I visited a university robotics group that enters home service competitions and then leaves its robots with volunteers at home. They want a small wheeled robot with an arm and a face, which follows people, talks with them, finds small things and fetches them. They need five a year. Students repair them between rounds with hand tools, so a damaged piece must come off singly and be reordered in ones and twos.

- Dry indoor use on hard floors and thin rugs, with door sills up to 8 mm. It must turn on the spot in a 900 mm hallway and travel at 0.3 m/s or more.
- No taller than 1.1 m. One student lifts it into a van, so it must weigh under 12 kg.
- It takes things of up to 200 g and 70 mm width from surfaces 450 to 700 mm high, 150 mm in from the edge.
- People on a sofa must see what it attends to. Whatever shows this is centred at least 700 mm above the floor.
- It carries their 16-inch laptop (372 x 256 x 16 mm closed base, 2 kg with lid, own battery), open and usable in place. Typing at 30 N with hands resting at 20 N must not tip the robot.
- It reuses their laser scanner (50 x 50 x 70 mm), which needs a clear view of 90° ahead, and their depth camera (90 x 25 x 25 mm, two M3 holes 45 mm apart), which must see what the hand takes.
- Two hours' running on a charge.
- It must notice furniture that it touches and stair edges. One push by hand, up to 100 N, cuts drive and arm power, and must not topple it.

The maker is a general prototype and small-series firm with machining, sheet metal, welding, plastics and electronics benches, and the usual outside moulders, casters, platers and component dealers.

## Design

**What the house and the laptop ask**

Three cases set the sizes: 200 g at full stretch, two hands on the laptop, and an 8 mm sill. Five robots a year pay for no moulds, so pieces must come from files, sheet and bar.

**Where the shoulder goes**

An arm on a low deck, with its shoulder 150 mm up, would need about 600 mm of links to lift a level hand over a 700 mm table. A lift on a column covers the heights but adds a slide and a motor. I fix the shoulder at 688 mm on a mast and let the arm hang. Links of 152 and 145 mm then put the wrist at 750 mm with the arm 12° above level, and at 500 mm for the lowest surface. The hand reaches 219 mm past the wrist, so only the hand need pass over the table's edge.

**A laptop wider than the base**

The base is 340 mm across and the laptop 372 mm, so it sits behind the mast, open, on a tray that slopes 33°. Its far corner sweeps a radius of √(186² + 346²) = 393 mm. Laid flat at the same place it would sweep about 422 mm, which leaves only 28 mm a side in the hallway.

Hands tip the robot about its rear castors, 165 mm behind the axle: 30 × 0.051 + 20 × 0.141 = 4.3 N m. Against that stand 99 N of weight, with its centre an estimated 130 mm ahead of those castors, or 12.9 N m, less the 40 N × 0.165 m = 6.6 N m with which the sprung tyres lift. That leaves 6.3 N m. A 5 mm steel front plate of 0.8 kg supplies 2 N m of this, and also carries the scanner and the audio units. A block of 0.7 kg, cut from 60 x 25 mm steel bar and screwed down in front of the scanner, supplies another 2 N m. Without it only 4.3 N m would be left, and the front castor would be about to rise.

The mast is 20 x 20 x 3 mm aluminium tube. Typing, hands and laptop bend it with about 10 N m, which is 11 MPa at a tapped hole (875 mm³). Being closed, it also resists twist when the arm swings.

**Staying in touch with the floor**

Two driven wheels turn on the spot. Three castors carry the body, so rigid wheels would hang over any hollow; each wheel therefore rides on a sprung swing arm and presses with about 20 N. A 20 mm ball castor would need 4.9 times its load to mount 8 mm; a 60 mm omni wheel needs 0.93 times, and no room to swivel.

The gear motor gives 220 rpm. An 18:45 pair makes that 88 rpm on a 72 mm tyre, or 0.33 m/s. Rated wheel torque is 0.48 N m, or 13 N a tyre. The brass pinion runs on an acetal gear, and the 8 mm stainless axle in two 688 bearings.

**Torque along the arm**

Smart servos in the joints contain driver, gears and encoder. Belts from a fixed motor block would lighten the arm, but add tensioners and pulleys for students to maintain.

| Axis | Needed, stretched out with 200 g | Rated |
|---|---|---|
| Shoulder | 3.1 N m | 4.2 N m |
| Elbow | 1.8 N m | 2.1 N m |
| Wrist | 0.76 N m | 0.82 N m |

The payload's share is 0.2 × 9.81 × 0.499 = 1.0 N m at the shoulder; the rest is estimated arm weight. One large servo gives 2.1 N m, so the shoulder has two, back to back in one fork.

Yaw carries no weight. With about 0.17 kg m² at full stretch, its rated 0.82 N m reaches 180°/s in 0.65 s. Two 6805 bearings, 14 mm between centres, take the arm's moment of about 3.8 N m as 270 N each, so the servo is spared that moment.

**A hand that closes parallel**

One light servo turns a link; teeth on that link turn its twin, and outer links keep the fingers parallel. Links of 66 mm swinging 40° open 2 × 66 × sin 40° = 85 mm. Rated torque presses each rubber pad with 0.3 / (2 × 0.066) = 2.3 N, so 200 g needs a friction of 0.43. The depth camera sits under the palm and looks along the fingers.

**A face without a screen**

A screen would need power, a driver and protection. A flat acrylic oval, centred at 796 mm, is readable from a sofa, and a servo behind it nods. A small camera looks through one eye. The microphones stand above the head, away from the motors.

**Making five of each**

The pan holds wheel wells, castor towers, posts and the battery well in one piece. It is sintered in PA12, which needs no supports. Most other shaped pieces are printed PETG. The arm links lie flat on the printer so that layers run along them, and bearing seats and gripper pivots are bored or drilled afterwards. Deck, cover and door are laser-cut ABS. Forks, arm brackets, laptop tray and hood are 5052 aluminium, cut and bent; the forks' horn holes are drilled after bending so that both legs line up. Spindle, knob and spacers are turned.

**Power, stopping and leads**

Separate 14.4 V, 5.2 Ah packs feed base and arm, so servo peaks cannot pull the controller down. The stop button has a contact in each relay's coil feed and is pressed downward. It stands 146 mm behind the axle, inside the castors' triangle, so 100 N straight down cannot tip the robot. A bumper with two switches covers the front; four cliff sensors look down at the front and ahead of each tyre.

Leads climb the mast under ties; those for elbow and hand pass through the 8 mm gap between the shoulder servos and run inside the links, with slack loops at elbow and wrist.

**Building and repairing it**

The base is built first: castors, wheel modules, bumper, boards, pack and cover. The deck is loaded aside and screwed on, then come mast, tray, neck with the head's servo and bracket, arm, gripper, face, stop button, microphones and laptop. Most arm pieces come off with hex keys. The base pack comes out through a door with six screws. Bumper, wheels, front castor and base board are reached only after the deck, with all that it carries, and the base's cover have come off; the rear castors' screws, 165 mm behind the axle, lie outside the cover, which ends at 160 mm. Scanner, scanner mount, steel block, speaker box, amplifier stand, bay tray and mast foot are screwed on from under the deck, so it must come off for them too. The exceptions are the pins of gripper and axles, which must be driven out, the yaw and axle bearings, which need a press, and face, bands, tyres and finger pads, which are glued.

**Check against the brief**

- Height: met, 953 mm.
- Mass: met by estimate, 10.1 kg; to be weighed with brakes, strips and sensors in.
- Single repairs: missed for the pressed and glued pieces, and for those reached from under the base's cover or screwed on from under the deck, as the deck must come off first; met for the rest. Screws, clips and slip fits must replace glue and press fits, and what lies under the cover must come out through openings in the pan, with its screws turned to face them. What stands on the deck must be screwed on from above.
- Hallway: met, 786 mm swept, which leaves 57 mm a side for the laptop's touch strips.
- Speed: met, 0.33 m/s.
- Sill: to be tested. The 12 mm floor and 11 mm bumper clear it. The rear castors, with about 37 N on them, need 0.93 × 37 = 34 N of pull, which is more than the drives' rated 27 N but under their peak of 47 N. That pull presses the tyres down with 40 + 34 × 36 / 60 = 60 N, so it asks for a friction of 0.57. From a standstill, a square edge asks the tyres for a friction of tan 39° = 0.81, so they may need a run-up. Thin rugs are lower, but their drag on the rollers is to be tried too.
- Payload: not shown yet. The sums leave only 7% in hand at the wrist, on estimated weights. The hand must be weighed, then lightened or given a stronger wrist servo if it is heavier, and the sums redone with the brakes.
- Object width, surface heights and depth: met. The fingers open 85 mm for 70; the wrist gets 50 mm above either surface, and the level hand hangs 42 mm below it; the open fingers reach over 200 mm past it for 150.
- Face: height met, 796 mm. The head only nods, so the base must turn it toward things aside; whether this reads from a sofa is to be tested.
- Typing: met by sum, with 6.3 N m against 4.3, so all three castors stay down. Turning the arm aside moves its weight back, so typing must be tried that way too. The keyboard also lies below 350 mm, so its user must sit low or kneel; the group must be asked whether that is usable.
- Scanner view: met. A centred view needs 45° on each side. The loudspeaker's edge lies 37 mm aside and 35 mm ahead of the scanner's middle, at 47°; 8 mm further forward it would leave only 41°. The volume knob leaves 52° on the other side, and the steel block ends 8 mm below the scanner's head.
- Depth camera: to be tested. It looks along the fingers, but their tips are only 163 mm from its front, which may be too near for it to measure depth.
- Two hours: to be tested. The base pack allows 2.6 A on average; electronics take about 1.8 A, which leaves 0.8 A for driving. The arm's pack also allows 2.6 A; holding 200 g at full stretch takes 4.4 × (3.1 + 1.8) / 10.6 + 2.3 × 0.76 / 4.1 = 2.5 A at 12 V, so it should last if the arm mostly hangs. The laptop's own battery must last too.
- Furniture: met ahead of the base, up to 84 mm high; missed for higher edges, in reverse, and where the laptop's corners swing round. Touch strips must guard the base's rear, the front between bumper and scanner's view, and the laptop's rear edge, far behind the base, and its sides and lid, which stand out 16 mm past it. Their mounts, leads and inputs have to be worked out. Higher edges ahead meet the arm or the face first, so the controller stops the base when their servos report a push, which is to be tested.
- Stairs: not shown ahead; missed in reverse, and where the rear castors swing round. The front sensors stand outside the pan's wall, 34 mm ahead of the front castor's axle. Braking at 1.9 m/s², about the most that the tyres give, takes 29 mm from full speed, and the controller brakes within 10 ms, or 3 mm, which makes 32 mm. That is too close on an assumed grip, so these sensors must move forward or the top speed come down to 0.3 m/s, which makes 27 mm. Inside the wall, the sensors would see the edge at most 19 mm before that castor reached it, and it would go over. Should it still do so, the weight lies behind the axle and should rest on tyres and rear castors. Both are to be tested. Other sensors must give the rear castors the same warning behind and beside; their places, past the base's edge, and their inputs on the base board have to be worked out. As these castors swing round √(74² + 165²) = 181 mm out, against the tyres' 118 mm, the controller turns the robot at no more than 0.6 of full speed.
- Stop: met for tipping by a push straight down, missed for a slanting one. At 11° to the rear, 100 N on the button, 846 mm up, brings 100 × sin 11° × 0.846 = 16 N m against 12.9 + 1.9 = 14.8 N m. The button must sit lower or the rear castors further back. The circuit is to be tested.

The arm has no brakes and sinks when power goes. A straight arm's fingertips hang at 172 mm and the scanner's top is at 167 mm, so a held object can strike it. The arm could also pinch a hand, so shoulder, elbow and wrist need brakes that hold without power but slip when pushed; their weight adds to the torques.

Another trade-off: charging at 1 A takes over five hours.

The model that follows doesn't yet have the brakes, the touch strips, the rear castors' cliff sensors, the changes for front cliff sensors and stop button, or the fixings and openings for single repairs. It can't be released until all of them are in and the tests still open above are passed.

design.py (build123d, millimetres) builds the pieces and their assembly, and ends with product, the parts list, where each made piece names the folder of its shop programs. Its other words: bodies: what moves as one, the first standing still; joins: how the copies of a body hold; joints: a tree, each at 0 in the pose drawn; stops: copies that meet at the end of a range; loops: pins that close a linkage; couples: gears, screws, belts and cables; followers: pushed along until they touch; rolls: how it runs on the floor; springs: their two ends; cables: drawn only; order: each copy with the way it comes from, and how far; show: about six seconds of the product at work; along: threaded on before the wire is fixed; yearly: how many are made in a year; spec: the ratings, loads, sizes and flows of such a product; drives: what moves each axis; tools: tool points with their payload. Part 1 of 5:

FILE: design.py
"""Home service mobile manipulator: round two-wheel base, mast, laptop, nodding face, and a servo arm with a parallel gripper."""

from collections import namedtuple
from functools import cache
from math import acos, cos, hypot, pi, radians, sin, tan

from build123d import *


UP, DOWN, FRONT, BACK, LEFT, RIGHT = (Vector(v) for v in ((0, 0, 1), (0, 0, -1), (0, -1, 0), (0, 1, 0), (-1, 0, 0), (1, 0, 0)))
SIDES = (1, -1)  # the viewer's right, then left
CUT = Mode.SUBTRACT

# ---- Holes and fits
CLEAR = {2: 2.4, 2.5: 2.9, 3: 3.4, 4: 4.5}  # clearance holes of metric screws
HORN_FIT, FORK_PLAY = {2: 2.1, 2.5: 2.6}, 0.2  # close holes clock a fork, the spindle or the drive link on its horn; a fork or bracket is so much wider than what it spans
POST_CLEAR, COVER_CLEAR = 5.2, 3.8  # wider over the pan's posts, whose places stray by 0.3
PILOT, TAP_CLEAR, SMALL_PILOT = 2.3, 3.2, 1.7  # for tapping screws ST2.9 and ST2.2
BOSS = 8  # round a tapping screw
LEAD_IN = 0.5
HORN_RECESS, PILOT_PLAY = (5, 1.5), 0.1  # in the middle of a horn; of a pilot that centres a piece on its horn
PIN, PIN_SLIP, PIN_EYE, PIN_L, SHORT_PIN_L = 4, 4.1, 4.2, 28, 20  # gripper pins: the pin and its seat, slip fit, running fit, lengths
KNURL = (4.05, 5)
CROSS_PIN, CROSS_SEAT, CROSS_SLIP = 3, 2.98, 3.03  # axle pins and dowels ISO 2338: the pin, its tight seat, its slip fit
AXLE_SEAT, YAW_SEAT, SHAFT_PRESS = 15.94, 36.92, 0.005  # bearings sit tight in bored plastic, and on k5 shafts
MATED = {"PH": 8, "XH": 9.8, "VH": 16.5, "XT30": 18}  # heights of upright JST and XT30U sockets with their plugs in
BEND = 3.2  # a lead's radius, in diameters
PLUG_GRIP = 0.03

# ---- Base
BASE_R, BAND_T, BASE_WALL = 169, 1, 2.5
PAN_Z, FLOOR_Z, RIM_Z, BASE_TOP = 12, 15, 81, 84
INNER_R, SHELF_R, SHOULDER_LINE, PANEL_Y = 146, 160, -8, 160  # wall behind the bumper, its ledge, its end; flat rear panel
BUMPER_END, BUMPER_Z, BUMPER_LIP_R, BUMPER_TRAVEL = -14, PAN_Z - 1, 151, 4  # its skirt hangs below the pan, so a sill that is too high trips it
GUIDE_X, GUIDE_Z, GUIDE_W, RIB_Y, GUIDE_LEN, SPRING_POCKET = 62, 57, 22, -141, 16, 8  # bumper guides
GUIDE_CLEAR, PEG_D, PEG_AT, PEG_SIDE_PLAY, EAR_LEN = 6.6, 6, (159.5, 71), 1.2, 10  # a peg holds up each end of the bumper
SWITCH_LEDGE, SWITCH_Y, SWITCH_T, SWITCH_PITCH, SWITCH_SET = 71, -115, 6.4, 9.5, 1.2  # 20 x 10 microswitches, each set to and fro in its slots
SWITCH_SHELF, SWITCH_NUT_Z = 8, 68
LEVER_HINGE, LEVER_L, LEVER_T, LEVER_FREE, LEVER_PRESSED, LEVER_STOP = (-8.6, 7.6), 16, 0.3, 12.5, 3, 2  # the contact changes over at 5 degrees
HOOK_X, HOOK_W, HOOK_Z, HOOK_TIP = 46, 5, (76, 80.2), (12, 4)  # the bumper's hooks hold its switches pressed, and let go after 0.6 of its travel
HOOK_Y = SWITCH_Y + LEVER_HINGE[1] + LEVER_L * sin(radians(LEVER_PRESSED)) + LEVER_T / 2
PLUNGER_X, NUT_Z = -2.5, -2  # of a microswitch; of a panel unit's nut, for a 2 mm panel
UPPER_BAND, LOWER_BAND, BAND_LEVELS = 30, 14, (50, 33, 18)  # heights; lower edges
FRONT_BAND_ARC, REAR_BAND_ARC, REAR_BAND_START = 170, 57, -2
PANEL_X, PANEL_Z, PANEL_PLAY, JACK_D, JACK_FLATS, LAMP_X = 15, 67, 0.4, 12, 11, 38  # main switch, charge socket, and a charge lamp for each pack
Button = namedtuple("Button", "d pitch head head_h cap thread_l depth tabs flats")
POWER_BUTTON, SMALL_BUTTON = Button(19, 1, 22, 2, 14.5, 16, 30, 7, 22), Button(12, 0.75, 14, 1.5, 9, 12, 18, 5, 14)
LAMP, LAMP_TAGS = Button(8, 0.75, 10, 1.5, 5, 9, 11, 4, 10), (-2, 0, 2)
CASTOR_WHEEL, CASTOR_W, CASTOR_ROLLER = 60, 26, 12
CASTOR_H, CASTOR_TOP, CASTOR_HOLES, CASTOR_ROOF = CASTOR_WHEEL + 6, (32, 24, 3), [(-9, 0), (9, 0)], 4
CASTOR_WELL, CASTOR_WELL_R = (CASTOR_TOP[0] + 0.6, CASTOR_WHEEL + 3), 12
FRONT_CASTOR_Y, REAR_CASTOR_AT, CASTOR_RIB = -118, (74, 165), 3  # it stands on all three; the rear ones reach under the laptop, and bear a hand on it
CASTOR_SEATS = [(0, FRONT_CASTOR_Y, CASTOR_H), *[(s * REAR_CASTOR_AT[0], REAR_CASTOR_AT[1], CASTOR_H) for s in SIDES]]
CLIFF_R, CLIFF_ANGLE, CLIFF_AHEAD, CLIFF_EAR, CLIFF_POST = 154, 10, 60, 10, 7  # two sensors at the front, on the ledge behind the bumper, and one ahead of each tyre
PACK, PACK_R, PACK_Y, PACK_PLAY = (75, 70, 38), 9, 40, 0.6  # 4S2P pack of 18650 cells
PACK_LIP, PACK_LIP_Y = 16, 28  # the lips over the pack begin behind the base board's plugs
FOAM, FOAM_SQUEEZED = (60, 50, 6), 4  # clamps each pack
DOOR, DOOR_Y, DOOR_Z, DOOR_HOLES = (102, 132, 2), 66, 14.5, [(x, y) for x in (-45, 45) for y in (-57, 0, 57)]  # sunk with its screws into the floor
DOOR_SEAT = DOOR_Z + DOOR[2]
PACK_Z = DOOR_SEAT + FOAM_SQUEEZED
BOARD_T = 1.6
CHARGE_BOARD, CHARGE_BOARD_AT = (74, 50), (0, 104, 53)  # hangs behind the pack with its plugs and fuse toward the door
CHARGE_BOARD_HOLES = [(x, y) for x in (-32, 32) for y in (-20, 20)]
CHARGE_SOCKETS = {"pack": (-16, -17), "base": (32, -7), "inlet": (-32, 8), "arm": (-32, -8.5), "base lamp": (21, 20.5), "arm lamp": (2, 20.5)}
BASE_BOARD, BASE_BOARD_AT = (120, 82), (0, -42, 57)  # its USB plug clears the top of the pack
BASE_BOARD_HOLES = [(x, y) for x in (-55, 55) for y in (-37, 37)]
BASE_SOCKETS = {"switch": (-43, 4.5), "supply": (-29, 2.6), "usb": (0, 5.4), "scanner": (15, 3.4), "hub": (24, 3.4), "link": (39.5, 3.4)}  # they face back from its rear edge: x, and the height of the lead
SIDE_SOCKETS = {"drop": (52, 12), "motor": (43, -18), "outer cliff": (44, -35), "bump": (34, -35), "inner cliff": (24, -35)}  # right half
COVER_HOLES = [(s * x, y) for s in SIDES for x, y in ((159, 14), (102, 123))]
WIRE_HOLE, WIRE_HOLE_Y = 28, 36  # through cover, deck and bay tray

# ---- Wheel modules, with x running outward from the middle of the gear case
TRACK, WHEEL_D, WHEEL_W, RIM_D = 235, 72, 20, 56
MODULE_X, AXLE_Z, SWING_Y, SWING_PIN, SWING_BORE = 88, WHEEL_D / 2, -60, 30, 6.2
WHEEL_DROP, WHEEL_RISE, STOP_POST_D = 7.5, 0.5, 6.5  # degrees; the stop is so near that the tyres bear a load to one side at once
CASE_HALF, CASE_FLOOR, CASE_WALL, LID_T = 10, 6, 2.5, 6
GEAR_ROOM, PINION_ROOM, NOSE_R, TAIL_END, SPRING_Y, SPRING_SEAT = 20, 15.5, 8, 40, 33, 3
LID_HOLES, LID_DOWELS, DOWEL_L, DOWEL_DEEP = ((-46.5, -7), (-46.5, 7), (24.5, -3.5)), ((-46.5, 0), (24.5, 3.5)), 12, 7
NOSE_END = -90  # ahead of the pivot, the nose rises as the wheel drops
GEAR_MODULE, PINION_TEETH, GEAR_TEETH, GEAR_BACKLASH, GEAR_FACE = 0.8, 18, 45, 0.08, 6
MOTOR_Y = -GEAR_MODULE * (PINION_TEETH + GEAR_TEETH) / 2
MOTOR_D, MOTOR_L, MOTOR_PILOT, MOTOR_PCD, MOTOR_SHAFT, MOTOR_FLAT = 28, 75, 16, 22, 6, 2.5
PINION_HUB, PINION_L, PINION_X, SET_SCREW_Z = 12, 13, -3.5, 3.5
GEAR_HUB, GEAR_NOSE, GEAR_PLAY, GEAR_PIN_Z = 16, 10.4, 0.2, 4  # the play at each nose keeps the lid from loading the bearings
GEAR_X, GEAR_L = CASE_FLOOR - CASE_HALF + GEAR_PLAY, 2 * CASE_HALF - CASE_FLOOR - 2 * GEAR_PLAY
GEAR_STEP = 0.5  # the noses bear on the bearings' inner rings only
AXLE_D, AXLE_L, AXLE_X, AXLE_THREAD = 8, 45, -9.5, 10
AXLE_PINS = (GEAR_X + GEAR_PIN_Z - AXLE_X, 31)
AXLE_BEARING = (8, 16, 5, 10.6)  # 688: bore, outside, width, inner ring
LUG_X, LUG_T, BRIDGE_Z, BRIDGE_T, BRIDGE_W, BRIDGE_POST_Y = 15.5, 10, 64, 12, 16, 48
BRIDGE_HOLES = ((-LUG_X, SWING_Y), (LUG_X, SWING_Y), (0, BRIDGE_POST_Y))
DROP_SWITCH_Y, DROP_SWITCH_Z, DROP_TAB = -79, 56.1, 5  # the nose trips the switch when the wheel has dropped 6.6 of its 7.8
WHEEL_SPRING = dict(wire=0.8, outer=9, active_coils=9, free_length=39, fitted_length=BRIDGE_Z - AXLE_Z - NOSE_R + SPRING_SEAT)  # 20 N on each tyre, and more as it pulls
BUMPER_SPRING = dict(wire=0.8, outer=9.6, active_coils=5, free_length=15, fitted_length=BUMPER_TRAVEL + SPRING_POCKET)

# ---- Deck and what stands on it
SPACER_D, SPACER_H, DECK_R, DECK_T, PLATE_T = 10, 4, 152, 4, 5  # the front plate is steel, and offsets the laptop
DECK_Z = BASE_TOP + SPACER_H
DECK_TOP = DECK_Z + DECK_T
PLATE_TOP = DECK_TOP + PLATE_T
FRONT_POSTS, SIDE_POSTS, REAR_POSTS = ([(s * x, y) for s in SIDES] for x, y in ((81, -113), (135, 14), (45, 112)))
DECK_POSTS = FRONT_POSTS + SIDE_POSTS + REAR_POSTS
PLATE_OUTLINE = ((29, -164), (91, -117), (91, -36))  # right half
SCANNER_Y, SCANNER_W, SCANNER_H = -62, 50, 70
SCANNER_HOLES, MOUNT_HOLES = ((-20, -20), (20, 20)), ((-21, -36), (21, -36))
MOUNT_H, WEIGHT, WEIGHT_Y, WEIGHT_HOLES = 9, (60, 60, 25), -59, ((0, -77), (0, -41))  # a steel block ahead of the scanner keeps the front castor down while someone types
SPEAKER_AT, SPEAKER_W, SPEAKER_R, SPEAKER_DEEP, GRILLE_T = (-72, -92, PLATE_TOP + 35), 70, 15, 27, 5  # so far back that the scanner sees 47 degrees past it
SPEAKER_FRAME, SPEAKER_CUT, SPEAKER_PITCH, SPEAKER_FEET = 57, 53, 48, [(-10, 14), (10, 14)]
GRILLE_PITCH, GRILLE_HOLE, GRILLE_R = 7.4, 5, 30
AMP_AT, AMP, AMP_T, AMP_FEET = (85, -95, 140), (56, 22, 60), 1.5, [(-20, 12), (-2, 12)]  # middle of its front; wide, deep, high
AMP_SCREWS, POT_D = [(13, 11), (22, 11)], 7
KNOB_D, KNOB_L, KNOB_EDGE, KNOB_GAP, KNOB_RECESS, KNOB_BORE, KNOB_SCREW_Z = 26, 22, 1, 1, (14, 6), (6, 15), 10
BAY_HALF, BAY_FRONT, BAY_REAR, BAY_H, HOOD_T, CHEEK_T, CHEEK_FLANGE = 117, -32, 62, 45, 2, 2, 18
BAY_POSTS = [(s * 109, y) for s in SIDES for y in (-20, 50)]
BAY_FLOOR, BAY_STUD = 3, 9  # inside of the bay
BAY_PACK_AT = (-63, 9)
POWER_BOARD, POWER_BOARD_AT = (104, 48), (50, -4)
XT60_AXIS = 4.2  # over the board
POWER_NOTCH, POWER_BOARD_REST = (-32, -6.5), (-28, -20)  # the pack's plug lies in the corner that is cut away; a stud bears the board beside it
POWER_BOARD_HOLES = [(-48, -2.3), (-48, 20), (48, -20), (48, 20)]
POWER_SOCKETS = {"link": (-38.5, 11.5), "stop": (-47, 9.3), "charge": (13.5, 3.3), "thermistor": (4, 3.5), "data": (-39, -2.6), "head": (-28, 5.5), "arm": (-17, 5.5), "shoulder": (-6, 5.5),
                 "pack": (POWER_NOTCH[0], -15), "12 V": (14, 13.5), "enable": (24, 18), "converter": (36, 13.5)}
CONVERTER, CONVERTER_AT = (60, 34, 22), (60, 40)
ADAPTER, ADAPTER_AT = (18, 16, 14), (-13, 3)
EAR = 5  # from a module's end to its screw
HOOD_NOTCH, HOOD_NOTCHES, HOOD_GAP = (20, 39), ((0, BAY_FRONT), (72, BAY_FRONT), (0, BAY_REAR - HOOD_T)), 0.5  # for cables
HOOD_TOP = DECK_TOP + BAY_H + HOOD_T
HOOD_VENT, HOOD_VENTS = (20, 9, 3), [(s * x, 47) for s in SIDES for x in (64, 89)]
HOOD_SLOT, HOOD_SLOTS = (28, 4), [(s * 42, -z) for s in SIDES for z in (11, 19, 27, 35)]  # air slots in the front
BRACE_OUTLINE, BRACE_T = ((21, 80), (50, 80), (50, 56), (34, -10), (21, -10)), 2
BRACE_HOOD_HOLES, BRACE_FOOT_HOLES, CLINCH_HOLE = ((28, -1), (34, 46)), ((28, 73), (43, 73)), 4.2

# ---- Mast: a closed 20 x 20 tube, which is stiff against the arm's yaw torque
MAST_Y, MAST_W, MAST_L, MAST_WALL, MAST_CORNER, SLEEVE_PLAY, SLEEVE_WALL = 100, 20, 760, 3, 0.5, 0.5, 5
FOOT_T, FOOT_H, FOOT_HALF, FOOT_SCREWS, FOOT_UNDER = 6, 92, 21, (30, 76), [(-36, -27), (36, -27)]
MAST_Z = DECK_TOP + FOOT_T
MAST_TOP = MAST_Z + MAST_L
TIE_W, TIE_T, TIE_LEVELS, LEAD_D, RIBBON = 3.6, 1.2, (400, 495, 590), 3, 1.6  # cable ties; the leads on the mast; the flat leads between servos

# ---- Laptop and its tray
LAPTOP_W, LAPTOP_D, LAPTOP_T, LAPTOP_FEET, LAPTOP_SLOPE, LAPTOP_AT = 372, 256, 16, 2.5, 33, (0, 123, 329)
SCREEN_H, SCREEN_T, SCREEN_AT = 260, 6.5, (0, 121, 338)
BEAM_Z, BEAM_H, BEAM_HALF, BEAM_T, BEAM_SCREWS, BEAM_END_HOLES = 196, 42, 76, 16, (12, 53), (11, 31)
BEAM_Y = MAST_Y + MAST_W / 2 + SLEEVE_WALL + BEAM_T / 2
SUPPORT_T, SUPPORT_REACH, ROD_D, ROD_Z, ROD_THREAD = 14, 200, 8, 288, 10
ROD_L = 2 * (BEAM_HALF - SPACER_H)  # a spacer at each end spreads its load on the support
STRUT, STRUT_Z, STRUT_MEET = 12, 32, 172  # the lower strut passes over the hub
TRAY_T, TRAY_HALF, TRAY_START, TRAY_LIP, TRAY_CORNER = 2, 100, 10, 17, 5
TRAY_HOLES = [(s * (BEAM_HALF + SUPPORT_T / 2), y) for s in SIDES for y in (50, 180)]
STRAP_Y, STRAP_W, STRAP_X = 150, 20, 58
HUB, HUB_X, HUB_Z, HUB_Y, HUB_SCREW_X = (145, 22, 38), -30, 203, BEAM_Y + BEAM_T / 2, 20  # behind the beam, clear of an arm that sinks at any yaw
HUB_PORTS, HUB_INLET, UPLINK, LAPTOP_PORTS = (-36, -16, 4, 24), -54, 5, (30, 50)  # the hub has two rows of sockets, the fifth for the laptop
Usb = namedtuple("Usb", "shell corner grip")
USB_A, USB_C, BUS_PLUG = Usb((12, 4.5, 8), 0.5, (15, 8, 16)), Usb((8.25, 2.4, 6.65), 1.1, (12, 6.4, 22)), (10, 5, 5)  # USB types A and C; servo bus
ANGLED_GRIP = (18, 8)  # the plug in the laptop's side turns its lead down

# ---- Smart servos: the axis is x, the horn at +x, the case runs to +z
Servo = namedtuple("Servo", "width length depth nose horn_d horn_t pcd horn_screw end_holes side_holes face_holes sockets socket_z")
MEDIUM = Servo(28.5, 46.5, 34, 11.25, 20.5, 2, 16, 2, (6, 8), (6, 4, 28), (11, 32), ((6, 1), (-6, 1)), 21)
LARGE = Servo(33.5, 58.5, 44, 13.75, 26, 2.5, 22, 2.5, (12, 10), (12, 6, 38), (13.5, 41.5), ((6, 1), (-6, 1), (-6, -1)), 30)
CASE_SCREW, CASE_SCREW_INSET = (4, 3.4, 0.6), 3.75  # sunk heads beside each horn: the seat, the head, the seat's depth
METAL_HORN_HOLES = 8  # of the medium servo's aluminium horn; a fork uses every other one
SERVO_END, LARGE_END, CASE_THREAD = MEDIUM.length - MEDIUM.nose, LARGE.length - LARGE.nose, 4.5

# ---- Axes
YAW_Y = 38
SHOULDER_Y, SHOULDER_Z = -20, 688  # so that the face nods past the servos
UPPER_ARM, FOREARM, ARM_LEAN = 152, 145, 15  # without power, the arm sinks past the scanner's top with 4 to spare
TILT_Y, TILT_Z, TILT_FORK_SLOPE = -12, 744, 15  # the fork rises to the axis, which leaves room for the servo's lead

# ---- Neck, with z running up from the top of the shoulder servos
SERVO_GAP, CARRIER_SLOT = 8, (9, 22)  # the wrist camera's USB C plug passes through both, beside the bus lead
NECK_Z = SHOULDER_Z + LARGE.width / 2
CARRIER_T, CARRIER_WALL, CARRIER_D, CARRIER_WEB = 6, 8, 56, 4  # only a disc stands above the servos, so that the nodding face clears it at any yaw
SPIGOT, SPIGOT_PLAY = (24, 3), 0.3
YAW_BEARING, BEARING_GAP = (25, 37, 7, 28.8), 7  # 6805; the arm hangs on the neck's shoulder, and the yaw servo keeps the spindle from rising
SPINDLE_FLANGE, SPINDLE_FLANGE_T, SPINDLE_PCD, SPINDLE_STEP, SPINDLE_BORE, SPINDLE_ROOF = 44, 5, 36, 28, 20.5, 3
SPINDLE_RIM, RIM_LEAD_IN, SPINDLE_DOWEL = 1.5, 0.3, 10  # the rim is a pilot round the yaw horn; two dowels carry the torque on to the carrier
CLIP_GROOVE, CLIP_T = (23.9, 1.3), 1.2  # DIN 471 25 x 1.2
NECK_BOTTOM, BEARING_Z, NECK_TOP, NECK_HALF, NECK_SLEEVE_TOP, NECK_CHEEK, NECK_SCREWS = 12, 13.5, 43, 24, 72, 4, (24, 60)
CLIP_Z = BEARING_Z + 2 * YAW_BEARING[2] + BEARING_GAP
SPINDLE_L = NECK_TOP - MEDIUM.horn_t - CARRIER_T

# ---- Arm
Fork = namedtuple("Fork", "inside width reach t radius servo")
FORK = Fork(MEDIUM.depth + 2 * MEDIUM.horn_t + FORK_PLAY, 24, 24, 2, 2, MEDIUM)
ELBOW_FORK = Fork(LARGE.depth + 2 * LARGE.horn_t + FORK_PLAY, 28, 26, 2, 2, LARGE)
SHOULDER_FORK = Fork(SERVO_GAP + 2 * (LARGE.depth + LARGE.horn_t) + FORK_PLAY, 28, 23, 3, 4, LARGE)
LINK_HOLES, CABLE_BORE = [(x, y) for x in (-8, 8) for y in (-6, 6)], 8
LINK_INSERT, COLLAR, COLLAR_WALL, COLLAR_H = 6, (11, 20), 1.5, 3.5  # the collar lines the shoulder fork's slot, and plugs pass through it
LINK_WINDOW = (13, 22, 3)  # in a link's back, as wide as a USB C plug
LINK_END, LINK_WAIST, LINK_FLARE, LINK_BACK, LINK_FRONT, WAIST_FRONT, LINK_NOTCH = 40, 24, 17, MEDIUM.width / 2, 13, 10.5, 6
APRON_T, APRON_FRONT, APRON_Z, APRON_HEM = 2, 19, 23, 4  # the upper link's flared end lies in front of the elbow servo, and ends so far above its axis
GUARD_W, GUARD_T, GUARD_LEG = 36, 3, 2
Bracket = namedtuple("Bracket", "width t servo")
WRIST_BRACKET, ELBOW_BRACKET, BRACKET_LEG, BRACKET_GAP = Bracket(30, 1.5, MEDIUM), Bracket(LARGE.width, 2, LARGE), 13, 3
ELBOW_SEAT = LARGE_END + BRACKET_GAP + ELBOW_BRACKET.t
UPPER_LINK_L = UPPER_ARM - SHOULDER_FORK.reach - SHOULDER_FORK.t - ELBOW_SEAT
FORE_LINK_L = FOREARM - ELBOW_FORK.reach - ELBOW_FORK.t - WRIST_BRACKET.t - BRACKET_GAP - SERVO_END

# ---- Gripper; the origin is on the wrist axis
PALM_Z, PALM_T, PALM_SEAT = -FORK.reach - FORK.t, 5, 15
PALM_LEFT, PALM_RIGHT, PALM_WING, PALM_FRONT = -38, 44, 56, -39
PIVOT_Z = PALM_Z - PALM_SEAT - SERVO_END
SECTOR_MODULE, SECTOR_TEETH, SECTOR_BACKLASH = 2, 13, 0.25
INNER_SPAN, PIVOT_PITCH, GRIP_LINK, GRIP_LINK_W, GRIP_LINK_T, GRIP_PLAY, GRIP_OPEN = SECTOR_MODULE * SECTOR_TEETH, 30, 66, 16, 17, 0.3, 40
PIVOTS = (0, -INNER_SPAN, PIVOT_PITCH, -INNER_SPAN - PIVOT_PITCH)  # driven, geared, outer right, outer left
LINK_Y = MEDIUM.depth / 2 + MEDIUM.horn_t + GRIP_LINK_T / 2
GRIP_CHEEK_T, GRIP_CHEEK_TOP, GRIP_BAR_Z, BACK_PLATE_T = 5, -51, -65, 6
GRIP_CHEEK_Y, BACK_PLATE_Y = LINK_Y - GRIP_LINK_T / 2 - GRIP_PLAY, LINK_Y + GRIP_LINK_T / 2 + GRIP_PLAY
LEFT_CHEEK_SCREWS, RIGHT_CHEEK_SCREWS = [(-56, -56), (-36, -56)], [(28, -56)]
HEAD_TRACK = (11, 21, 2.2)  # in the back plate, for the heads of the drive link's screws
FINGER_T, FINGER_TIP_T, FINGER_L, FINGER_FACE = 28, 14, 77, -8.8
PAD = (65, 14, 4)
CAMERA, CAMERA_AT, CAMERA_PITCH = (90, 25, 25), (3, -33.5), 45

# ---- Head
FACE_W, FACE_H, FACE_T, FACE_Z, FACE_BACK = 314, 170, 3, 796, -27
EYE, EYE_T, EYE_X, EYE_SLANT, EYE_TURNS = (74, 91), 4, 80, 29, (-47, 8)
LASHES, LASH_W, HIGHLIGHTS, HIGHLIGHT_D = ((-21, 62), (-2, 65)), 6, ((-1, 18), (-1, -20)), 23
SMILE_CHORD, SMILE_SAG, SMILE_W, SMILE_Z = 62, 10, 6, -56
HEAD_CAMERA_AT, HEAD_CAMERA_HOLE, HEAD_CAMERA_PITCH, HEAD_CAMERA_SEAT, HEAD_BAR_T, HEAD_SHELF_T = (103, -8), 12, 28, 7, 4, 4
LENS_D, LENS_PLAY = 7, 0.4  # the camera's lens lies flush in the right eye
MIC_D, MIC_H, MIC_WALL, MIC_BOARD_D, MIC_BOARD_Z, MIC_POST_R = 78, 20, 3, 70, 10, 22
MIC_RING = 60
STEM_D, STEM_H, STEM_TOP_D, STEM_CONE, STEM_BLEND, STEM_BORE, STEM_SOCKET, STEM_SCREW_R = 27, 75, 40, 20, 40, 18, 30, 14.5
STOP_BOX, STOP_Z, STOP_AT, STOP_D, STOP_PANEL, STOP_SCREWS, STOP_TRAVEL = (84, 58, 38), 800, (24, 36), 16, 3, (-10, 10), 4


# ---- Features that many pieces share; each works on the piece that is being built
def box(xs, ys, zs, mode=Mode.ADD):
    """A block between two values on each axis."""
    with Locations((min(xs), min(ys), min(zs))):
        Box(*(abs(b - a) for a, b in (xs, ys, zs)), align=Align.MIN, mode=mode)


def posts(points, d, length, way=UP, mode=Mode.ADD):
    """Cylinders that start at the points and run along way."""
    with Locations(*[Plane(p, z_dir=way) for p in points]):
        Cylinder(d / 2, length, align=(Align.CENTER, Align.CENTER, Align.MIN), mode=mode)


def holes(points, d, depth, way=DOWN, lead_in=0.0):
    """Holes that start at the points and run along way."""
    posts(points, d, depth, way, CUT)
    if lead_in:
        with Locations(*[Plane(p, z_dir=way) for p in points]):
            Cone(d / 2 + lead_in, d / 2, lead_in, align=(Align.CENTER, Align.CENTER, Align.MIN), mode=CUT)


def prism(plane, points, length, radius=0.0, mode=Mode.ADD):
    """A polygon on the plane, with rounded corners, extruded along the plane's normal."""
    with BuildSketch(plane) as outline:
        with BuildLine():
            Polyline(*points, close=True)
        make_face()
        if radius:
            fillet(outline.vertices(), radius)
    extrude(outline.sketch, amount=length, dir=plane.z_dir, mode=mode)


def slab(plane, width, height, radius, length, centres=((0, 0),), mode=Mode.ADD):
    """Rounded rectangles on the plane, extruded along its normal."""
    with BuildSketch(plane) as outline:
        with Locations(*centres):
            RectangleRounded(width, height, radius)
    extrude(outline.sketch, amount=length, mode=mode)


def oblong(plane, width, height, length, centres=((0, 0),), mode=Mode.ADD):
    """Slots with round ends on the plane, extruded along its normal."""
    with BuildSketch(plane) as outline:
        with Locations(*centres):
            SlotOverall(max(width, height), min(width, height), rotation=90 * (height > width))
    extrude(outline.sketch, amount=length, mode=mode)


def turned(points, mode=Mode.ADD):
    """A profile of (radius, z) revolved about z."""
    with BuildSketch(Plane.XZ) as profile:
        with BuildLine():
            Polyline(*points, close=True)
        make_face()
    revolve(profile.sketch, Axis.Z, mode=mode)


def channel(plane, inside, leg, t, radius, length):
    """Sheet bent to a U: the floor's inner face lies on the plane's x axis, and the legs rise to leg."""
    with BuildSketch(plane) as section:
        with Locations((0, -t)):
            RectangleRounded(inside + 2 * t, 3 * leg, radius + t, align=(Align.CENTER, Align.MIN))
        RectangleRounded(inside, 3 * leg, radius, align=(Align.CENTER, Align.MIN), mode=CUT)
        with Locations((0, leg)):
            Rectangle(2 * inside, 3 * leg, align=(Align.CENTER, Align.MIN), mode=CUT)
    extrude(section.sketch, amount=length / 2, both=True)


def angle_section(plane, flat, leg, t, length):
    """Sheet bent to an L of radius t: the inner corner is the plane's origin, the flat runs to -x and the leg to +y."""
    with BuildSketch(plane) as section:
        with Locations((t, -t)):
            RectangleRounded(3 * flat, 3 * leg, 2 * t, align=(Align.MAX, Align.MIN))
        RectangleRounded(3 * flat, 3 * leg, t, align=(Align.MAX, Align.MIN), mode=CUT)
        with Locations((t, -t)):
            Rectangle(flat + t, leg + t, align=(Align.MAX, Align.MIN), mode=Mode.INTERSECT)
    extrude(section.sketch, amount=length / 2, both=True)


def mast_sleeve(y, zs, screws, mouth=0):
    """The square bore for the mast, its lead-in at zs[mouth], and the holes by which M4 screws draw its rear wall onto the mast."""
    half, wide = MAST_W / 2, MAST_W + SLEEVE_PLAY
    box((-wide / 2, wide / 2), (y - half - SLEEVE_PLAY, y + half), zs, CUT)
    with BuildSketch(Plane((0, y - SLEEVE_PLAY / 2, zs[mouth]), x_dir=RIGHT, z_dir=(UP, DOWN)[mouth])) as entry:
        Rectangle(wide + 2, wide + 2)
    extrude(entry.sketch, amount=1, taper=45, mode=CUT)
    holes([(0, y + half, z) for z in screws], CLEAR[4], SLEEVE_WALL, BACK)
    holes([(0, y + half + SLEEVE_WALL, z) for z in screws], 8.4, 50, BACK)


def at_z(points, z):
    return [(x, y, z) for x, y in points]


def at_y(points, y):
    return [(x, y, z) for x, z in points]


def at_x(points, x):
    return [(x, y, z) for y, z in points]


def moved(points, x, y):
    return [(u + x, v + y) for u, v in points]


def circle(d, count=4, start=45):
    """Points evenly spaced on a circle."""
    return [(d / 2 * cos(a), d / 2 * sin(a)) for a in (radians(start + k * 360 / count) for k in range(count))]


def corners(x, y):
    return [(i * x, j * y) for i in SIDES for j in SIDES]


def gear_outline(module, teeth, backlash):
    """Involute teeth of 20 degrees; the first points along +x."""
    pitch = module * teeth / 2
    base, root, tip = pitch * cos(radians(20)), pitch - 1.25 * module, pitch + module

    def flank(r, side):
        roll = acos(min(base / r, 1))
        half = (pi * module / 2 - backlash) / (2 * pitch) + tan(radians(20)) - radians(20) - tan(roll) + roll
        return r * cos(half), side * r * sin(half)

    low = max(base, root)
    with BuildSketch() as tooth:
        with BuildLine():
            for side in SIDES:
                ThreePointArc(flank(low, side), flank((low + tip) / 2, side), flank(tip, side))
            ThreePointArc(flank(tip, 1), (tip, 0), flank(tip, -1))
            Polyline(flank(low, 1), flank(root - module, 1), flank(root - module, -1), flank(low, -1))
        make_face()
    with BuildSketch() as gear:
        Circle(root)
        with PolarLocations(0, teeth):
            add(tooth.sketch)
    return gear.sketch


# ======== Base ========
CLIFF_PLACES = [*[Rot(0, 0, s * CLIFF_ANGLE) * Pos(0, -CLIFF_R, FLOOR_Z) for s in SIDES], *[Pos(s * TRACK / 2, -CLIFF_AHEAD, FLOOR_Z) * Rot(0, 0, 180) for s in SIDES]]
GUIDE_FACE = RIB_Y + BUMPER_TRAVEL
SWITCH_HOLES = [(s * GUIDE_X + k * SWITCH_PITCH / 2, SWITCH_Y) for s in SIDES for k in SIDES]
MAIN_SWITCH, CHARGE_SOCKET = (Plane((s * PANEL_X, PANEL_Y, PANEL_Z), x_dir=RIGHT, z_dir=BACK).location for s in (-1, 1))
LAMPS = [Plane((s * LAMP_X, PANEL_Y, PANEL_Z), x_dir=RIGHT, z_dir=BACK).location for s in (-1, 1)]  # base pack, arm pack
PEGS = [(s * PEG_AT[0], PEG_AT[1]) for s in SIDES]


def base_outline(inset=0.0):
    """Full size at the rear, set back behind the bumper at the front."""
    with BuildSketch() as outline:
        Circle(BASE_R - inset)
        with Locations((0, SHOULDER_LINE + inset)):
            Rectangle(2 * BASE_R, PANEL_Y - SHOULDER_LINE - 2 * inset, align=(Align.CENTER, Align.MIN), mode=Mode.INTERSECT)
        Circle(INNER_R - inset)
    return outline.sketch


def make_pan():
    with BuildPart() as pan:
        extrude(Pos(0, 0, PAN_Z) * base_outline(), amount=RIM_Z - PAN_Z)
        turned([(0, PAN_Z), (SHELF_R - 4, PAN_Z), (SHELF_R - 0.5, PAN_Z + 2), (SHELF_R - 0.5, FLOOR_Z), (0, FLOOR_Z)])  # a ramp under the ledge
        extrude(Pos(0, 0, FLOOR_Z) * base_outline(BASE_WALL), amount=RIM_Z, mode=CUT)
        turned([(BASE_R - 3, PAN_Z), (BASE_R + 1, PAN_Z), (BASE_R + 1, PAN_Z + 4)], CUT)
        # posts that carry the deck, bosses for the cover
        posts(at_z(DECK_POSTS, FLOOR_Z), 11, RIM_Z - FLOOR_Z)
        posts(at_z(COVER_HOLES, FLOOR_Z), 15, RIM_Z - FLOOR_Z)
        # castor towers; a rib ties each rear one to a post under the mast's foot
        for (x, y), (u, v, z) in zip(REAR_POSTS, CASTOR_SEATS[1:]):
            prism(Plane.XY.offset(FLOOR_Z), [(x - CASTOR_RIB / 2, y), (x + CASTOR_RIB / 2, y), (u + CASTOR_RIB / 2, v), (u - CASTOR_RIB / 2, v)], z - FLOOR_Z)
        for x, y, z in CASTOR_SEATS:
            slab(Plane.XY.offset(PAN_Z), *(side + 2 * BASE_WALL for side in CASTOR_WELL), CASTOR_WELL_R + BASE_WALL, z + CASTOR_ROOF - PAN_Z, [(x, y)])
            slab(Plane.XY, *CASTOR_WELL, CASTOR_WELL_R, z, [(x, y)], CUT)
            holes(at_z(moved(CASTOR_HOLES, x, y), z), CLEAR[4], CASTOR_ROOF, UP)
        # battery well, open below, with lips against which the door's foam presses the pack; behind it the charge board's bay
        half, deep, top = PACK[0] / 2 + PACK_PLAY, PACK[1] / 2 + PACK_PLAY, PACK_Z + PACK[2]
        _, bay, hung = CHARGE_BOARD_AT
        bay_deep, door, board = CHARGE_BOARD[1] / 2 + 1, moved(DOOR_HOLES, 0, DOOR_Y), moved(CHARGE_BOARD_HOLES, 0, bay)
        slab(Plane.XY.offset(FLOOR_Z), DOOR[0] + 6, DOOR[1] + 6, 9, DOOR_SEAT + 3 - FLOOR_Z, [(0, DOOR_Y)])
        box((-half - BASE_WALL, half + BASE_WALL), (PACK_Y - deep - BASE_WALL, PACK_Y + deep + BASE_WALL), (FLOOR_Z, top + BASE_WALL))
        box((-half - BASE_WALL, half + BASE_WALL), (PACK_Y, bay + bay_deep + BASE_WALL), (FLOOR_Z, hung))
        posts(at_z(door, DOOR_SEAT), BOSS + 2, 11)
        slab(Plane.XY, DOOR[0] + 1, DOOR[1] + 1, 6.5, DOOR_SEAT, [(0, DOOR_Y)], CUT)
        box((-half, half), (PACK_Y - deep, PACK_Y + deep), (0, top), CUT)
        box((PACK_LIP - half, half - PACK_LIP), (0, bay), (top, top + BASE_WALL), CUT)
        box((-half - BASE_WALL, half + BASE_WALL), (0, PACK_LIP_Y), (top - 2, top + BASE_WALL), CUT)
        box((-half, half), (bay - bay_deep, bay + bay_deep), (0, hung + 9), CUT)
        slab(Plane.XY.offset(hung), 13, 13, 4, 9, moved(corners(half - 4.5, bay_deep - 4.5), 0, bay))
        box((-24, 24), (PACK_Y, bay), (0, 36), CUT)  # the pack's lead
        slab(Plane.YZ.offset(-half - BASE_WALL), 27, 22, 3, 2 * (half + BASE_WALL), [(bay - 9.5, 31)], CUT)  # the other leads
        slab(Plane.XZ.offset(-bay - bay_deep), 30, 12, 3, -BASE_WALL, [(-11.5, 34)], CUT)
        holes(at_z(door, DOOR_SEAT), PILOT, 9, UP)
        holes(at_z(board, hung), PILOT, 9, UP)
        # board posts
        board = moved(BASE_BOARD_HOLES, *BASE_BOARD_AT[:2])
        posts(at_z(board, FLOOR_Z), BOSS, BASE_BOARD_AT[2] - FLOOR_Z)
        holes(at_z(board, BASE_BOARD_AT[2]), PILOT, 9)
        for s in SIDES:
            # wheel well, lugs for the swing arm, post for the bridge, and the way for the pivot screw
            x = s * MODULE_X
            box((x - s * (CASE_HALF + 1), x + s * (CASE_HALF + LID_T + 3)), (-45, 26), (0, FLOOR_Z), CUT)
            box((x + s * CASE_HALF + s, s * (TRACK + WHEEL_W + 3) / 2), (-WHEEL_D / 2, WHEEL_D / 2), (0, FLOOR_Z), CUT)
            slab(Plane.XY.offset(FLOOR_Z), LUG_T, 2 * NOSE_R, 1, BRIDGE_Z - FLOOR_Z, moved(BRIDGE_HOLES[:2], x, 0))
            slab(Plane.XY.offset(FLOOR_Z), BRIDGE_W, LUG_T, 2, BRIDGE_Z - FLOOR_Z, [(x, BRIDGE_POST_Y)])
            holes(at_z(moved(BRIDGE_HOLES, x, 0), BRIDGE_Z), PILOT, 10)
            holes([(x - s * (LUG_X - LUG_T / 2), SWING_Y, AXLE_Z)], 6, LUG_T, LEFT * s)
            holes([(x, SWING_Y, AXLE_Z)], SWING_BORE + 0.3, LUG_X + LUG_T / 2, RIGHT * s)
            holes([(x + s * (SWING_PIN - LUG_X + LUG_T / 2 - 0.5), SWING_Y, AXLE_Z)], 12, 30, RIGHT * s)
            # bumper guide, the shelf for its switch, and the way for the bumper's hook
            x = s * GUIDE_X
            box((x - GUIDE_W / 2, x + GUIDE_W / 2), (GUIDE_FACE, GUIDE_FACE + GUIDE_LEN), (FLOOR_Z, SWITCH_LEDGE))
            box((x - GUIDE_W / 2, x + GUIDE_W / 2), (GUIDE_FACE, SWITCH_Y + 6), (SWITCH_LEDGE - SWITCH_SHELF, SWITCH_LEDGE))
            box((s * (HOOK_X - 1.5), x + s * GUIDE_W / 2), (RIB_Y, GUIDE_FACE + GUIDE_LEN), (SWITCH_LEDGE, RIM_Z), CUT)
            holes([(x, GUIDE_FACE, GUIDE_Z)], GUIDE_CLEAR, GUIDE_LEN, BACK)
            holes([(x, GUIDE_FACE, GUIDE_Z)], BUMPER_SPRING["outer"] + 0.8, SPRING_POCKET, BACK)
        posts(at_y(PEGS, 10), PEG_D, 10 - BUMPER_END + EAR_LEN, FRONT)
        oblong(Plane.XY.offset(SWITCH_LEDGE), CLEAR[2], CLEAR[2] + 2 * SWITCH_SET, -SWITCH_SHELF, SWITCH_HOLES, CUT)
        for x, y in SWITCH_HOLES:  # channels in which the nuts slide, and cannot turn
            box((x - 2.15, x + 2.15), (y - 4, y + 6), (SWITCH_NUT_Z - 2, SWITCH_NUT_Z), CUT)
        # cliff sensors: a window and a post each
        ears = [(place * Pos(0, CLIFF_EAR, 0)).position for place in CLIFF_PLACES]
        posts(ears, BOSS - 1, CLIFF_POST)
        holes([p + UP * CLIFF_POST for p in ears], PILOT, 8.5)
        with Locations(*CLIFF_PLACES):
            Box(10.6, 6.6, 10, mode=CUT)
        with Locations(*[place * Pos(0, CLIFF_EAR, CLIFF_POST) for place in CLIFF_PLACES[:2]]):  # slots in the wall for the front ones' ears and leads
            Box(10, 6, RIM_Z, align=(Align.CENTER, Align.CENTER, Align.MIN), mode=CUT)
        holes(at_z(DECK_POSTS, RIM_Z), 5, 11)
        holes(at_z(COVER_HOLES, RIM_Z), PILOT, 9)
        holes([(-PANEL_X, PANEL_Y, PANEL_Z)], POWER_BUTTON.d + PANEL_PLAY, BASE_WALL, FRONT)
        holes([place.position for place in LAMPS], LAMP.d + PANEL_PLAY, BASE_WALL, FRONT)
        with BuildSketch(Plane(CHARGE_SOCKET)):  # keyed to the socket's flats
            Circle((JACK_D + PANEL_PLAY) / 2)
            Rectangle(2 * JACK_D, JACK_FLATS + PANEL_PLAY, mode=Mode.INTERSECT)
        extrude(amount=-BASE_WALL, mode=CUT)
    return pan.part


def make_bumper():
    inner, lip = BASE_R - BASE_WALL, RIM_Z
    with BuildPart() as bumper:
        turned([(inner, BUMPER_Z), (BASE_R - 0.5, BUMPER_Z), (BASE_R, BUMPER_Z + 0.5), (BASE_R, BASE_TOP - 3), (BASE_R - 2.5, BASE_TOP), (BUMPER_LIP_R, BASE_TOP), (BUMPER_LIP_R, lip), (inner - 2, lip), (inner, lip - 2)])
        with BuildSketch(Plane.XY.offset(GUIDE_Z - 9)):  # two ribs take the guide screws
            with Locations(*[(s * GUIDE_X, RIB_Y) for s in SIDES]):
                Rectangle(GUIDE_W - 4, 30, align=(Align.CENTER, Align.MAX))
            Circle(inner + 1, mode=Mode.INTERSECT)
        extrude(amount=lip - GUIDE_Z + 9)
        box((-BASE_R, BASE_R), (BUMPER_END, BASE_R), (0, BASE_TOP), CUT)
        for s in SIDES:  # ears that ride on the pan's pegs
            box((s * (PEG_AT[0] - 7), s * (inner - 0.3)), (BUMPER_END - EAR_LEN, BUMPER_END), (PEG_AT[1] - 9, lip))
        for s in SIDES:  # hooks that reach behind the switches' levers
            (low, high), root, end = HOOK_Z, -160.5, HOOK_Y + HOOK_TIP[1]
            prism(Plane.YZ.offset(s * (HOOK_X + HOOK_W / 2) - HOOK_W / 2), [(root, low), (end, low), (end, high), (-144, high), (-145, lip), (root, lip)], HOOK_W)
            box((s * HOOK_X, s * (HOOK_X + HOOK_TIP[0])), (HOOK_Y, end), (SWITCH_LEDGE + 1, high))
        oblong(Plane.XZ.offset(-BUMPER_END), PEG_D + 2 * PEG_SIDE_PLAY, GUIDE_CLEAR, EAR_LEN, PEGS, CUT)
        holes([(s * GUIDE_X, RIB_Y, GUIDE_Z) for s in SIDES], 6, 10.5, FRONT)
    return bumper.part


def band(height, arc):
    """A strip formed to the base's side; it starts on +x."""
    with BuildPart() as strip:
        with BuildSketch(Plane.XZ):
            with Locations((BASE_R, 0)):
                Rectangle(BAND_T, height, align=Align.MIN)
        revolve(axis=Axis.Z, revolution_arc=arc)
    return strip.part


def make_upper_front_band():
    return band(UPPER_BAND, FRONT_BAND_ARC)


def make_lower_front_band():
    return band(LOWER_BAND, FRONT_BAND_ARC)


def make_upper_rear_band():
    return band(UPPER_BAND, REAR_BAND_ARC)


def make_lower_rear_band():
    return band(LOWER_BAND, REAR_BAND_ARC)


def make_base_cover():
    t = BASE_TOP - RIM_Z
    with BuildPart() as cover:
        extrude(base_outline(), amount=t)
        holes(at_z(DECK_POSTS, t), POST_CLEAR, t)
        holes(at_z(COVER_HOLES, t), COVER_CLEAR, t)
        holes([(0, WIRE_HOLE_Y, t)], WIRE_HOLE, t)
    return cover.part


def make_battery_door():
    with BuildPart() as door:
        slab(Plane.XY, DOOR[0], DOOR[1], 6, DOOR[2])
        holes(at_z(DOOR_HOLES, 0), COVER_CLEAR, DOOR[2], UP)
    return door.part


def board(size, points):
    with BuildPart() as bare:
        slab(Plane.XY, *size, 2, BOARD_T)
        holes(at_z(points, 0), TAP_CLEAR, BOARD_T, UP)
    return bare.part


def make_charge_board():
    return board(CHARGE_BOARD, CHARGE_BOARD_HOLES)


def make_base_board():
    return board(BASE_BOARD, BASE_BOARD_HOLES)


def coil(spring):
    with BuildPart() as tube:
        posts([(0, 0, 0)], spring["outer"], spring["fitted_length"])
        holes([(0, 0, 0)], spring["outer"] - 2 * spring["wire"], spring["fitted_length"], UP)
    return tube.part


def make_bumper_spring():
    return coil(BUMPER_SPRING)


# ======== Wheel module: it works either way up, so that one set of pieces serves both sides ========
MOTOR_HOLES = moved(circle(MOTOR_PCD), MOTOR_Y, 0)
DROP_SWITCH_HOLES = [(DROP_SWITCH_Y + s * SWITCH_PITCH / 2, DROP_SWITCH_Z) for s in SIDES]


def hull(*circles):
    """The outline round two circles (x, radius) that lie on the x axis."""
    (x0, r0), (x1, r1) = circles
    slant = acos((r0 - r1) / (x1 - x0))
    with BuildSketch() as outline:
        with BuildLine():
            Polyline(*[(x + r * cos(slant), s * r * sin(slant)) for x, r, s in ((x0, r0, -1), (x1, r1, -1), (x1, r1, 1), (x0, r0, 1))], close=True)
        make_face()
        for x, r in circles:
            with Locations((x, 0)):
                Circle(r)
    return outline.sketch


def gear_case_outline():
    with BuildSketch() as outline:
        add(hull((MOTOR_Y, PINION_ROOM + CASE_WALL), (0, GEAR_ROOM + CASE_WALL)))
        add(hull((SWING_Y, NOSE_R), (MOTOR_Y, PINION_ROOM + CASE_WALL - 0.5)))
        Rectangle(TAIL_END, 2 * NOSE_R, align=(Align.MIN, Align.CENTER))
        with Locations((NOSE_END, 0)):
            Rectangle(SWING_Y - NOSE_END, 2 * NOSE_R, align=(Align.MIN, Align.CENTER))
    return outline.sketch


def make_gear_case():
    floor = CASE_FLOOR - CASE_HALF
    with BuildPart() as case:
        extrude(Plane.YZ * gear_case_outline(), amount=CASE_HALF, both=True)
        extrude(Plane.YZ.offset(floor) * hull((MOTOR_Y, PINION_ROOM), (0, GEAR_ROOM)), amount=2 * CASE_HALF, mode=CUT)
        holes([(floor, 0, 0)], AXLE_SEAT, AXLE_BEARING[2], LEFT, LEAD_IN)
        holes([(floor, 0, 0)], AXLE_BEARING[1] - 2.5, CASE_FLOOR, LEFT)
        holes([(floor, MOTOR_Y, 0)], MOTOR_PILOT + 0.3, CASE_FLOOR, LEFT)
        holes(at_x(MOTOR_HOLES, floor), CLEAR[3], CASE_FLOOR, LEFT)
        holes([(CASE_HALF, SWING_Y, 0)], SWING_BORE, 2 * CASE_HALF, LEFT, LEAD_IN)
        holes(at_x(LID_HOLES, CASE_HALF), PILOT, 10, LEFT)
        holes(at_x(LID_DOWELS, CASE_HALF), CROSS_SEAT, DOWEL_DEEP, LEFT, 0.3)
        for s in SIDES:
            holes([(0, SPRING_Y, s * NOSE_R)], WHEEL_SPRING["outer"] + 0.8, SPRING_SEAT, DOWN * s)
    return case.part


def make_gear_lid():
    with BuildPart() as lid:
        extrude(Plane.YZ * gear_case_outline(), amount=LID_T)
        box((0, LID_T), (NOSE_END, SWING_Y + NOSE_R + 1.5), (-30, 30), CUT)
        box((0, LID_T), (SPRING_Y - 4, TAIL_END), (-30, 30), CUT)
        holes([(0, 0, 0)], AXLE_SEAT, AXLE_BEARING[2], RIGHT, LEAD_IN)
        holes([(0, 0, 0)], AXLE_BEARING[1] - 2.5, LID_T, RIGHT)
        holes(at_x(LID_HOLES, 0), CLEAR[3], LID_T, RIGHT)
        holes(at_x(LID_DOWELS, 0), CROSS_SLIP, LID_T, RIGHT, 0.3)
    return lid.part


def make_wheel_bridge():
    """Seats the spring, stops the swing arm's tail just above its place on a level floor, and holds the drop switch."""
    rise = round((SPRING_Y + STOP_POST_D / 2 - SWING_Y) * tan(radians(WHEEL_RISE)), 1)
    with BuildPart() as bridge:
        slab(Plane.XY, 2 * LUG_X + LUG_T, 2 * NOSE_R, 3, BRIDGE_T, [(0, SWING_Y)])
        box((-BRIDGE_W / 2, BRIDGE_W / 2), (SWING_Y, BRIDGE_POST_Y + LUG_T / 2), (0, BRIDGE_T))
        posts([(0, SPRING_Y, 0)], STOP_POST_D, WHEEL_SPRING["fitted_length"] - rise, DOWN)
        holes(at_z(BRIDGE_HOLES, 0), TAP_CLEAR, BRIDGE_T, UP)
        tab, level = Plane.YZ.offset(SWITCH_T / 2), DROP_SWITCH_Z - BRIDGE_Z
        front, rear = DROP_SWITCH_Y - 10, SWING_Y - NOSE_R
        prism(tab, [(front, level - 5), (rear, level - 5), (rear, BRIDGE_T), (front, BRIDGE_T)], DROP_TAB)
        oblong(tab, CLEAR[2], CLEAR[2] + 2 * SWITCH_SET, DROP_TAB, moved(DROP_SWITCH_HOLES, 0, -BRIDGE_Z), CUT)
    return bridge.part


def make_wheel_spring():
    return coil(WHEEL_SPRING)

def make_pinion():
    with BuildPart() as pinion:
        posts([(0, 0, 0)], PINION_HUB, PINION_L - GEAR_FACE)
        extrude(Pos(0, 0, PINION_L - GEAR_FACE) * gear_outline(GEAR_MODULE, PINION_TEETH, GEAR_BACKLASH), amount=GEAR_FACE)
        holes([(0, 0, 0)], MOTOR_SHAFT, PINION_L, UP)
        holes([(0, 0, SET_SCREW_Z)], 3, PINION_HUB, RIGHT)
    return pinion.part


def make_wheel_gear():
    with BuildPart() as gear:
        posts([(0, 0, 0)], GEAR_NOSE, GEAR_L)
        posts([(0, 0, GEAR_STEP)], GEAR_HUB, GEAR_L - GEAR_FACE - 2 * GEAR_STEP)
        extrude(Pos(0, 0, GEAR_L - GEAR_FACE - GEAR_STEP) * gear_outline(GEAR_MODULE, GEAR_TEETH, GEAR_BACKLASH), amount=GEAR_FACE)
        holes([(0, 0, 0)], AXLE_D, GEAR_L, UP)
        holes([(0, -GEAR_HUB, GEAR_PIN_Z)], CROSS_SEAT, 2 * GEAR_HUB, BACK)
    return gear.part


def make_axle():
    with BuildPart() as axle:
        posts([(0, 0, 0)], AXLE_D + SHAFT_PRESS, AXLE_L)
        chamfer(axle.edges().filter_by(GeomType.CIRCLE), LEAD_IN)
        holes([(0, -AXLE_D, z) for z in AXLE_PINS], CROSS_SEAT, 2 * AXLE_D, BACK)
        holes([(0, 0, AXLE_L)], 4, AXLE_THREAD - 2)
        holes([(0, 0, AXLE_L)], 3.3, AXLE_THREAD)
    return axle.part


HUB_X0 = TRACK / 2 - WHEEL_W / 2 - MODULE_X  # the wheel's inner face


def make_wheel_hub():
    end, pin = AXLE_X + AXLE_L - HUB_X0, AXLE_X + AXLE_PINS[1] - HUB_X0
    with BuildPart() as hub:
        posts([(0, 0, 0)], RIM_D, WHEEL_W)
        turned([(11, 0), (RIM_D / 2 - 3, 0), (RIM_D / 2 - 3, WHEEL_W - 3), (11, WHEEL_W - 3)], CUT)
        with Locations((0, 0, 2)), PolarLocations(RIM_D / 2 - 10, 6, 30):
            Box(17, 2.4, WHEEL_W - 2, align=(Align.CENTER, Align.CENTER, Align.MIN))
        holes([(0, 0, 0)], AXLE_D + 0.2, end, UP, LEAD_IN)
        holes([(0, 0, 0)], CLEAR[4], WHEEL_W, UP)
        box((-CROSS_PIN / 2 - 0.1, CROSS_PIN / 2 + 0.1), (-8.5, 8.5), (0, pin + CROSS_PIN / 2 + 0.3), CUT)  # takes the axle's drive pin
    return hub.part


# ======== Deck ========
SCANNER_SCREWS, MOUNT_SCREWS, WEIGHT_SCREWS = (moved(points, 0, SCANNER_Y) for points in (SCANNER_HOLES, MOUNT_HOLES, WEIGHT_HOLES))
AUDIO_SCREWS = moved(SPEAKER_FEET, *SPEAKER_AT[:2]) + moved(AMP_FEET, *AMP_AT[:2])
BRACE_NUTS = [(s * x, y) for s in SIDES for x, y in BRACE_HOOD_HOLES]
BAY_MIDDLE, BAY_DEEP = (BAY_FRONT + BAY_REAR) / 2, BAY_REAR - BAY_FRONT
CONVERTER_HOLES = [(CONVERTER_AT[0] + s * (CONVERTER[0] / 2 + EAR), CONVERTER_AT[1]) for s in SIDES]
ADAPTER_HOLES = [(ADAPTER_AT[0], ADAPTER_AT[1] + s * (ADAPTER[0] / 2 + EAR)) for s in SIDES]
BAY_STUDS = moved(POWER_BOARD_HOLES, *POWER_BOARD_AT) + CONVERTER_HOLES + ADAPTER_HOLES


def make_deck_spacer():
    with BuildPart() as spacer:
        posts([(0, 0, 0)], SPACER_D, SPACER_H)
        holes([(0, 0, 0)], CLEAR[4], SPACER_H, UP)
    return spacer.part


def make_deck():
    with BuildPart() as deck:
        posts([(0, 0, 0)], 2 * DECK_R, DECK_T)
        holes(at_z(DECK_POSTS, 0), POST_CLEAR, DECK_T, UP)
        holes(at_z(SCANNER_SCREWS + MOUNT_SCREWS + AUDIO_SCREWS + BAY_POSTS + moved(FOOT_UNDER, 0, MAST_Y), 0), CLEAR[3], DECK_T, UP)
        holes(at_z(WEIGHT_SCREWS, 0), CLEAR[4], DECK_T, UP)
        holes([(0, WIRE_HOLE_Y, 0)], WIRE_HOLE, DECK_T, UP)
    return deck.part


def make_front_plate():
    with BuildPart() as plate:
        prism(Plane.XY, [*PLATE_OUTLINE, *[(-x, y) for x, y in reversed(PLATE_OUTLINE)]], PLATE_T, 5)
        holes(at_z(FRONT_POSTS + WEIGHT_SCREWS, 0), POST_CLEAR, PLATE_T, UP)
        holes(at_z(SCANNER_SCREWS + MOUNT_SCREWS + AUDIO_SCREWS, 0), COVER_CLEAR, PLATE_T, UP)
    return plate.part


def make_scanner_mount():
    """A frame that locates the scanner, which stands on the front plate."""
    half, tongue, high = SCANNER_W / 2, -96, MOUNT_H
    with BuildPart() as mount:
        slab(Plane.XY, SCANNER_W + 5, half - tongue, 3, high, [(0, (half + tongue) / 2)])
        box((-half - 0.2, half + 0.2), (-half - 0.2, half), (0, high), CUT)
        holes(at_z(WEIGHT_HOLES, 0), POST_CLEAR, high, UP)
        holes(at_z(MOUNT_HOLES, 0), PILOT, 7.8, UP)
    return mount.part


def make_front_weight():
    """Lies on the scanner mount, whose x and y it shares; its top takes the labels."""
    with BuildPart() as weight:
        slab(Plane.XY, WEIGHT[0], WEIGHT[1], 1, WEIGHT[2], [(0, WEIGHT_Y)])
        holes(at_z(WEIGHT_HOLES, 0), 4, 8, UP)
        holes(at_z(WEIGHT_HOLES, 0), 3.3, 11, UP)
    return weight.part


def make_speaker_box():
    """The origin is the middle of its front."""
    with BuildPart() as speaker:
        slab(Plane.XZ, SPEAKER_W, SPEAKER_W, SPEAKER_R, -SPEAKER_DEEP)
        holes([(0, 0, 0)], SPEAKER_CUT, SPEAKER_DEEP - 3, BACK, LEAD_IN)
        holes(at_y(corners(SPEAKER_PITCH / 2, SPEAKER_PITCH / 2), 0), PILOT, 10, BACK)
        holes(at_z(SPEAKER_FEET, -SPEAKER_W / 2), PILOT, 8.6, UP)
        holes([(0, SPEAKER_DEEP, -20)], 4, 3, FRONT)  # for the lead
    return speaker.part


def make_grille():
    rise = GRILLE_PITCH * sin(radians(60))
    cells = [((i + j % 2 / 2) * GRILLE_PITCH, j * rise) for i in range(-5, 6) for j in range(-4, 5)]
    with BuildPart() as grille:
        slab(Plane.XY, SPEAKER_W, SPEAKER_W, SPEAKER_R, GRILLE_T)
        chamfer(grille.edges().group_by(Axis.Z)[-1], 1)
        slab(Plane.XY, SPEAKER_FRAME + 0.4, SPEAKER_FRAME + 0.4, 5, 1, mode=CUT)  # takes the loudspeaker's frame
        with BuildSketch():
            with Locations(*[c for c in cells if hypot(*c) < GRILLE_R]):
                RegularPolygon(GRILLE_HOLE / 2, 6, major_radius=False, rotation=30)
        extrude(amount=GRILLE_T, mode=CUT)
        holes(at_z(corners(SPEAKER_PITCH / 2, SPEAKER_PITCH / 2), 0), TAP_CLEAR, GRILLE_T, UP)
    return grille.part
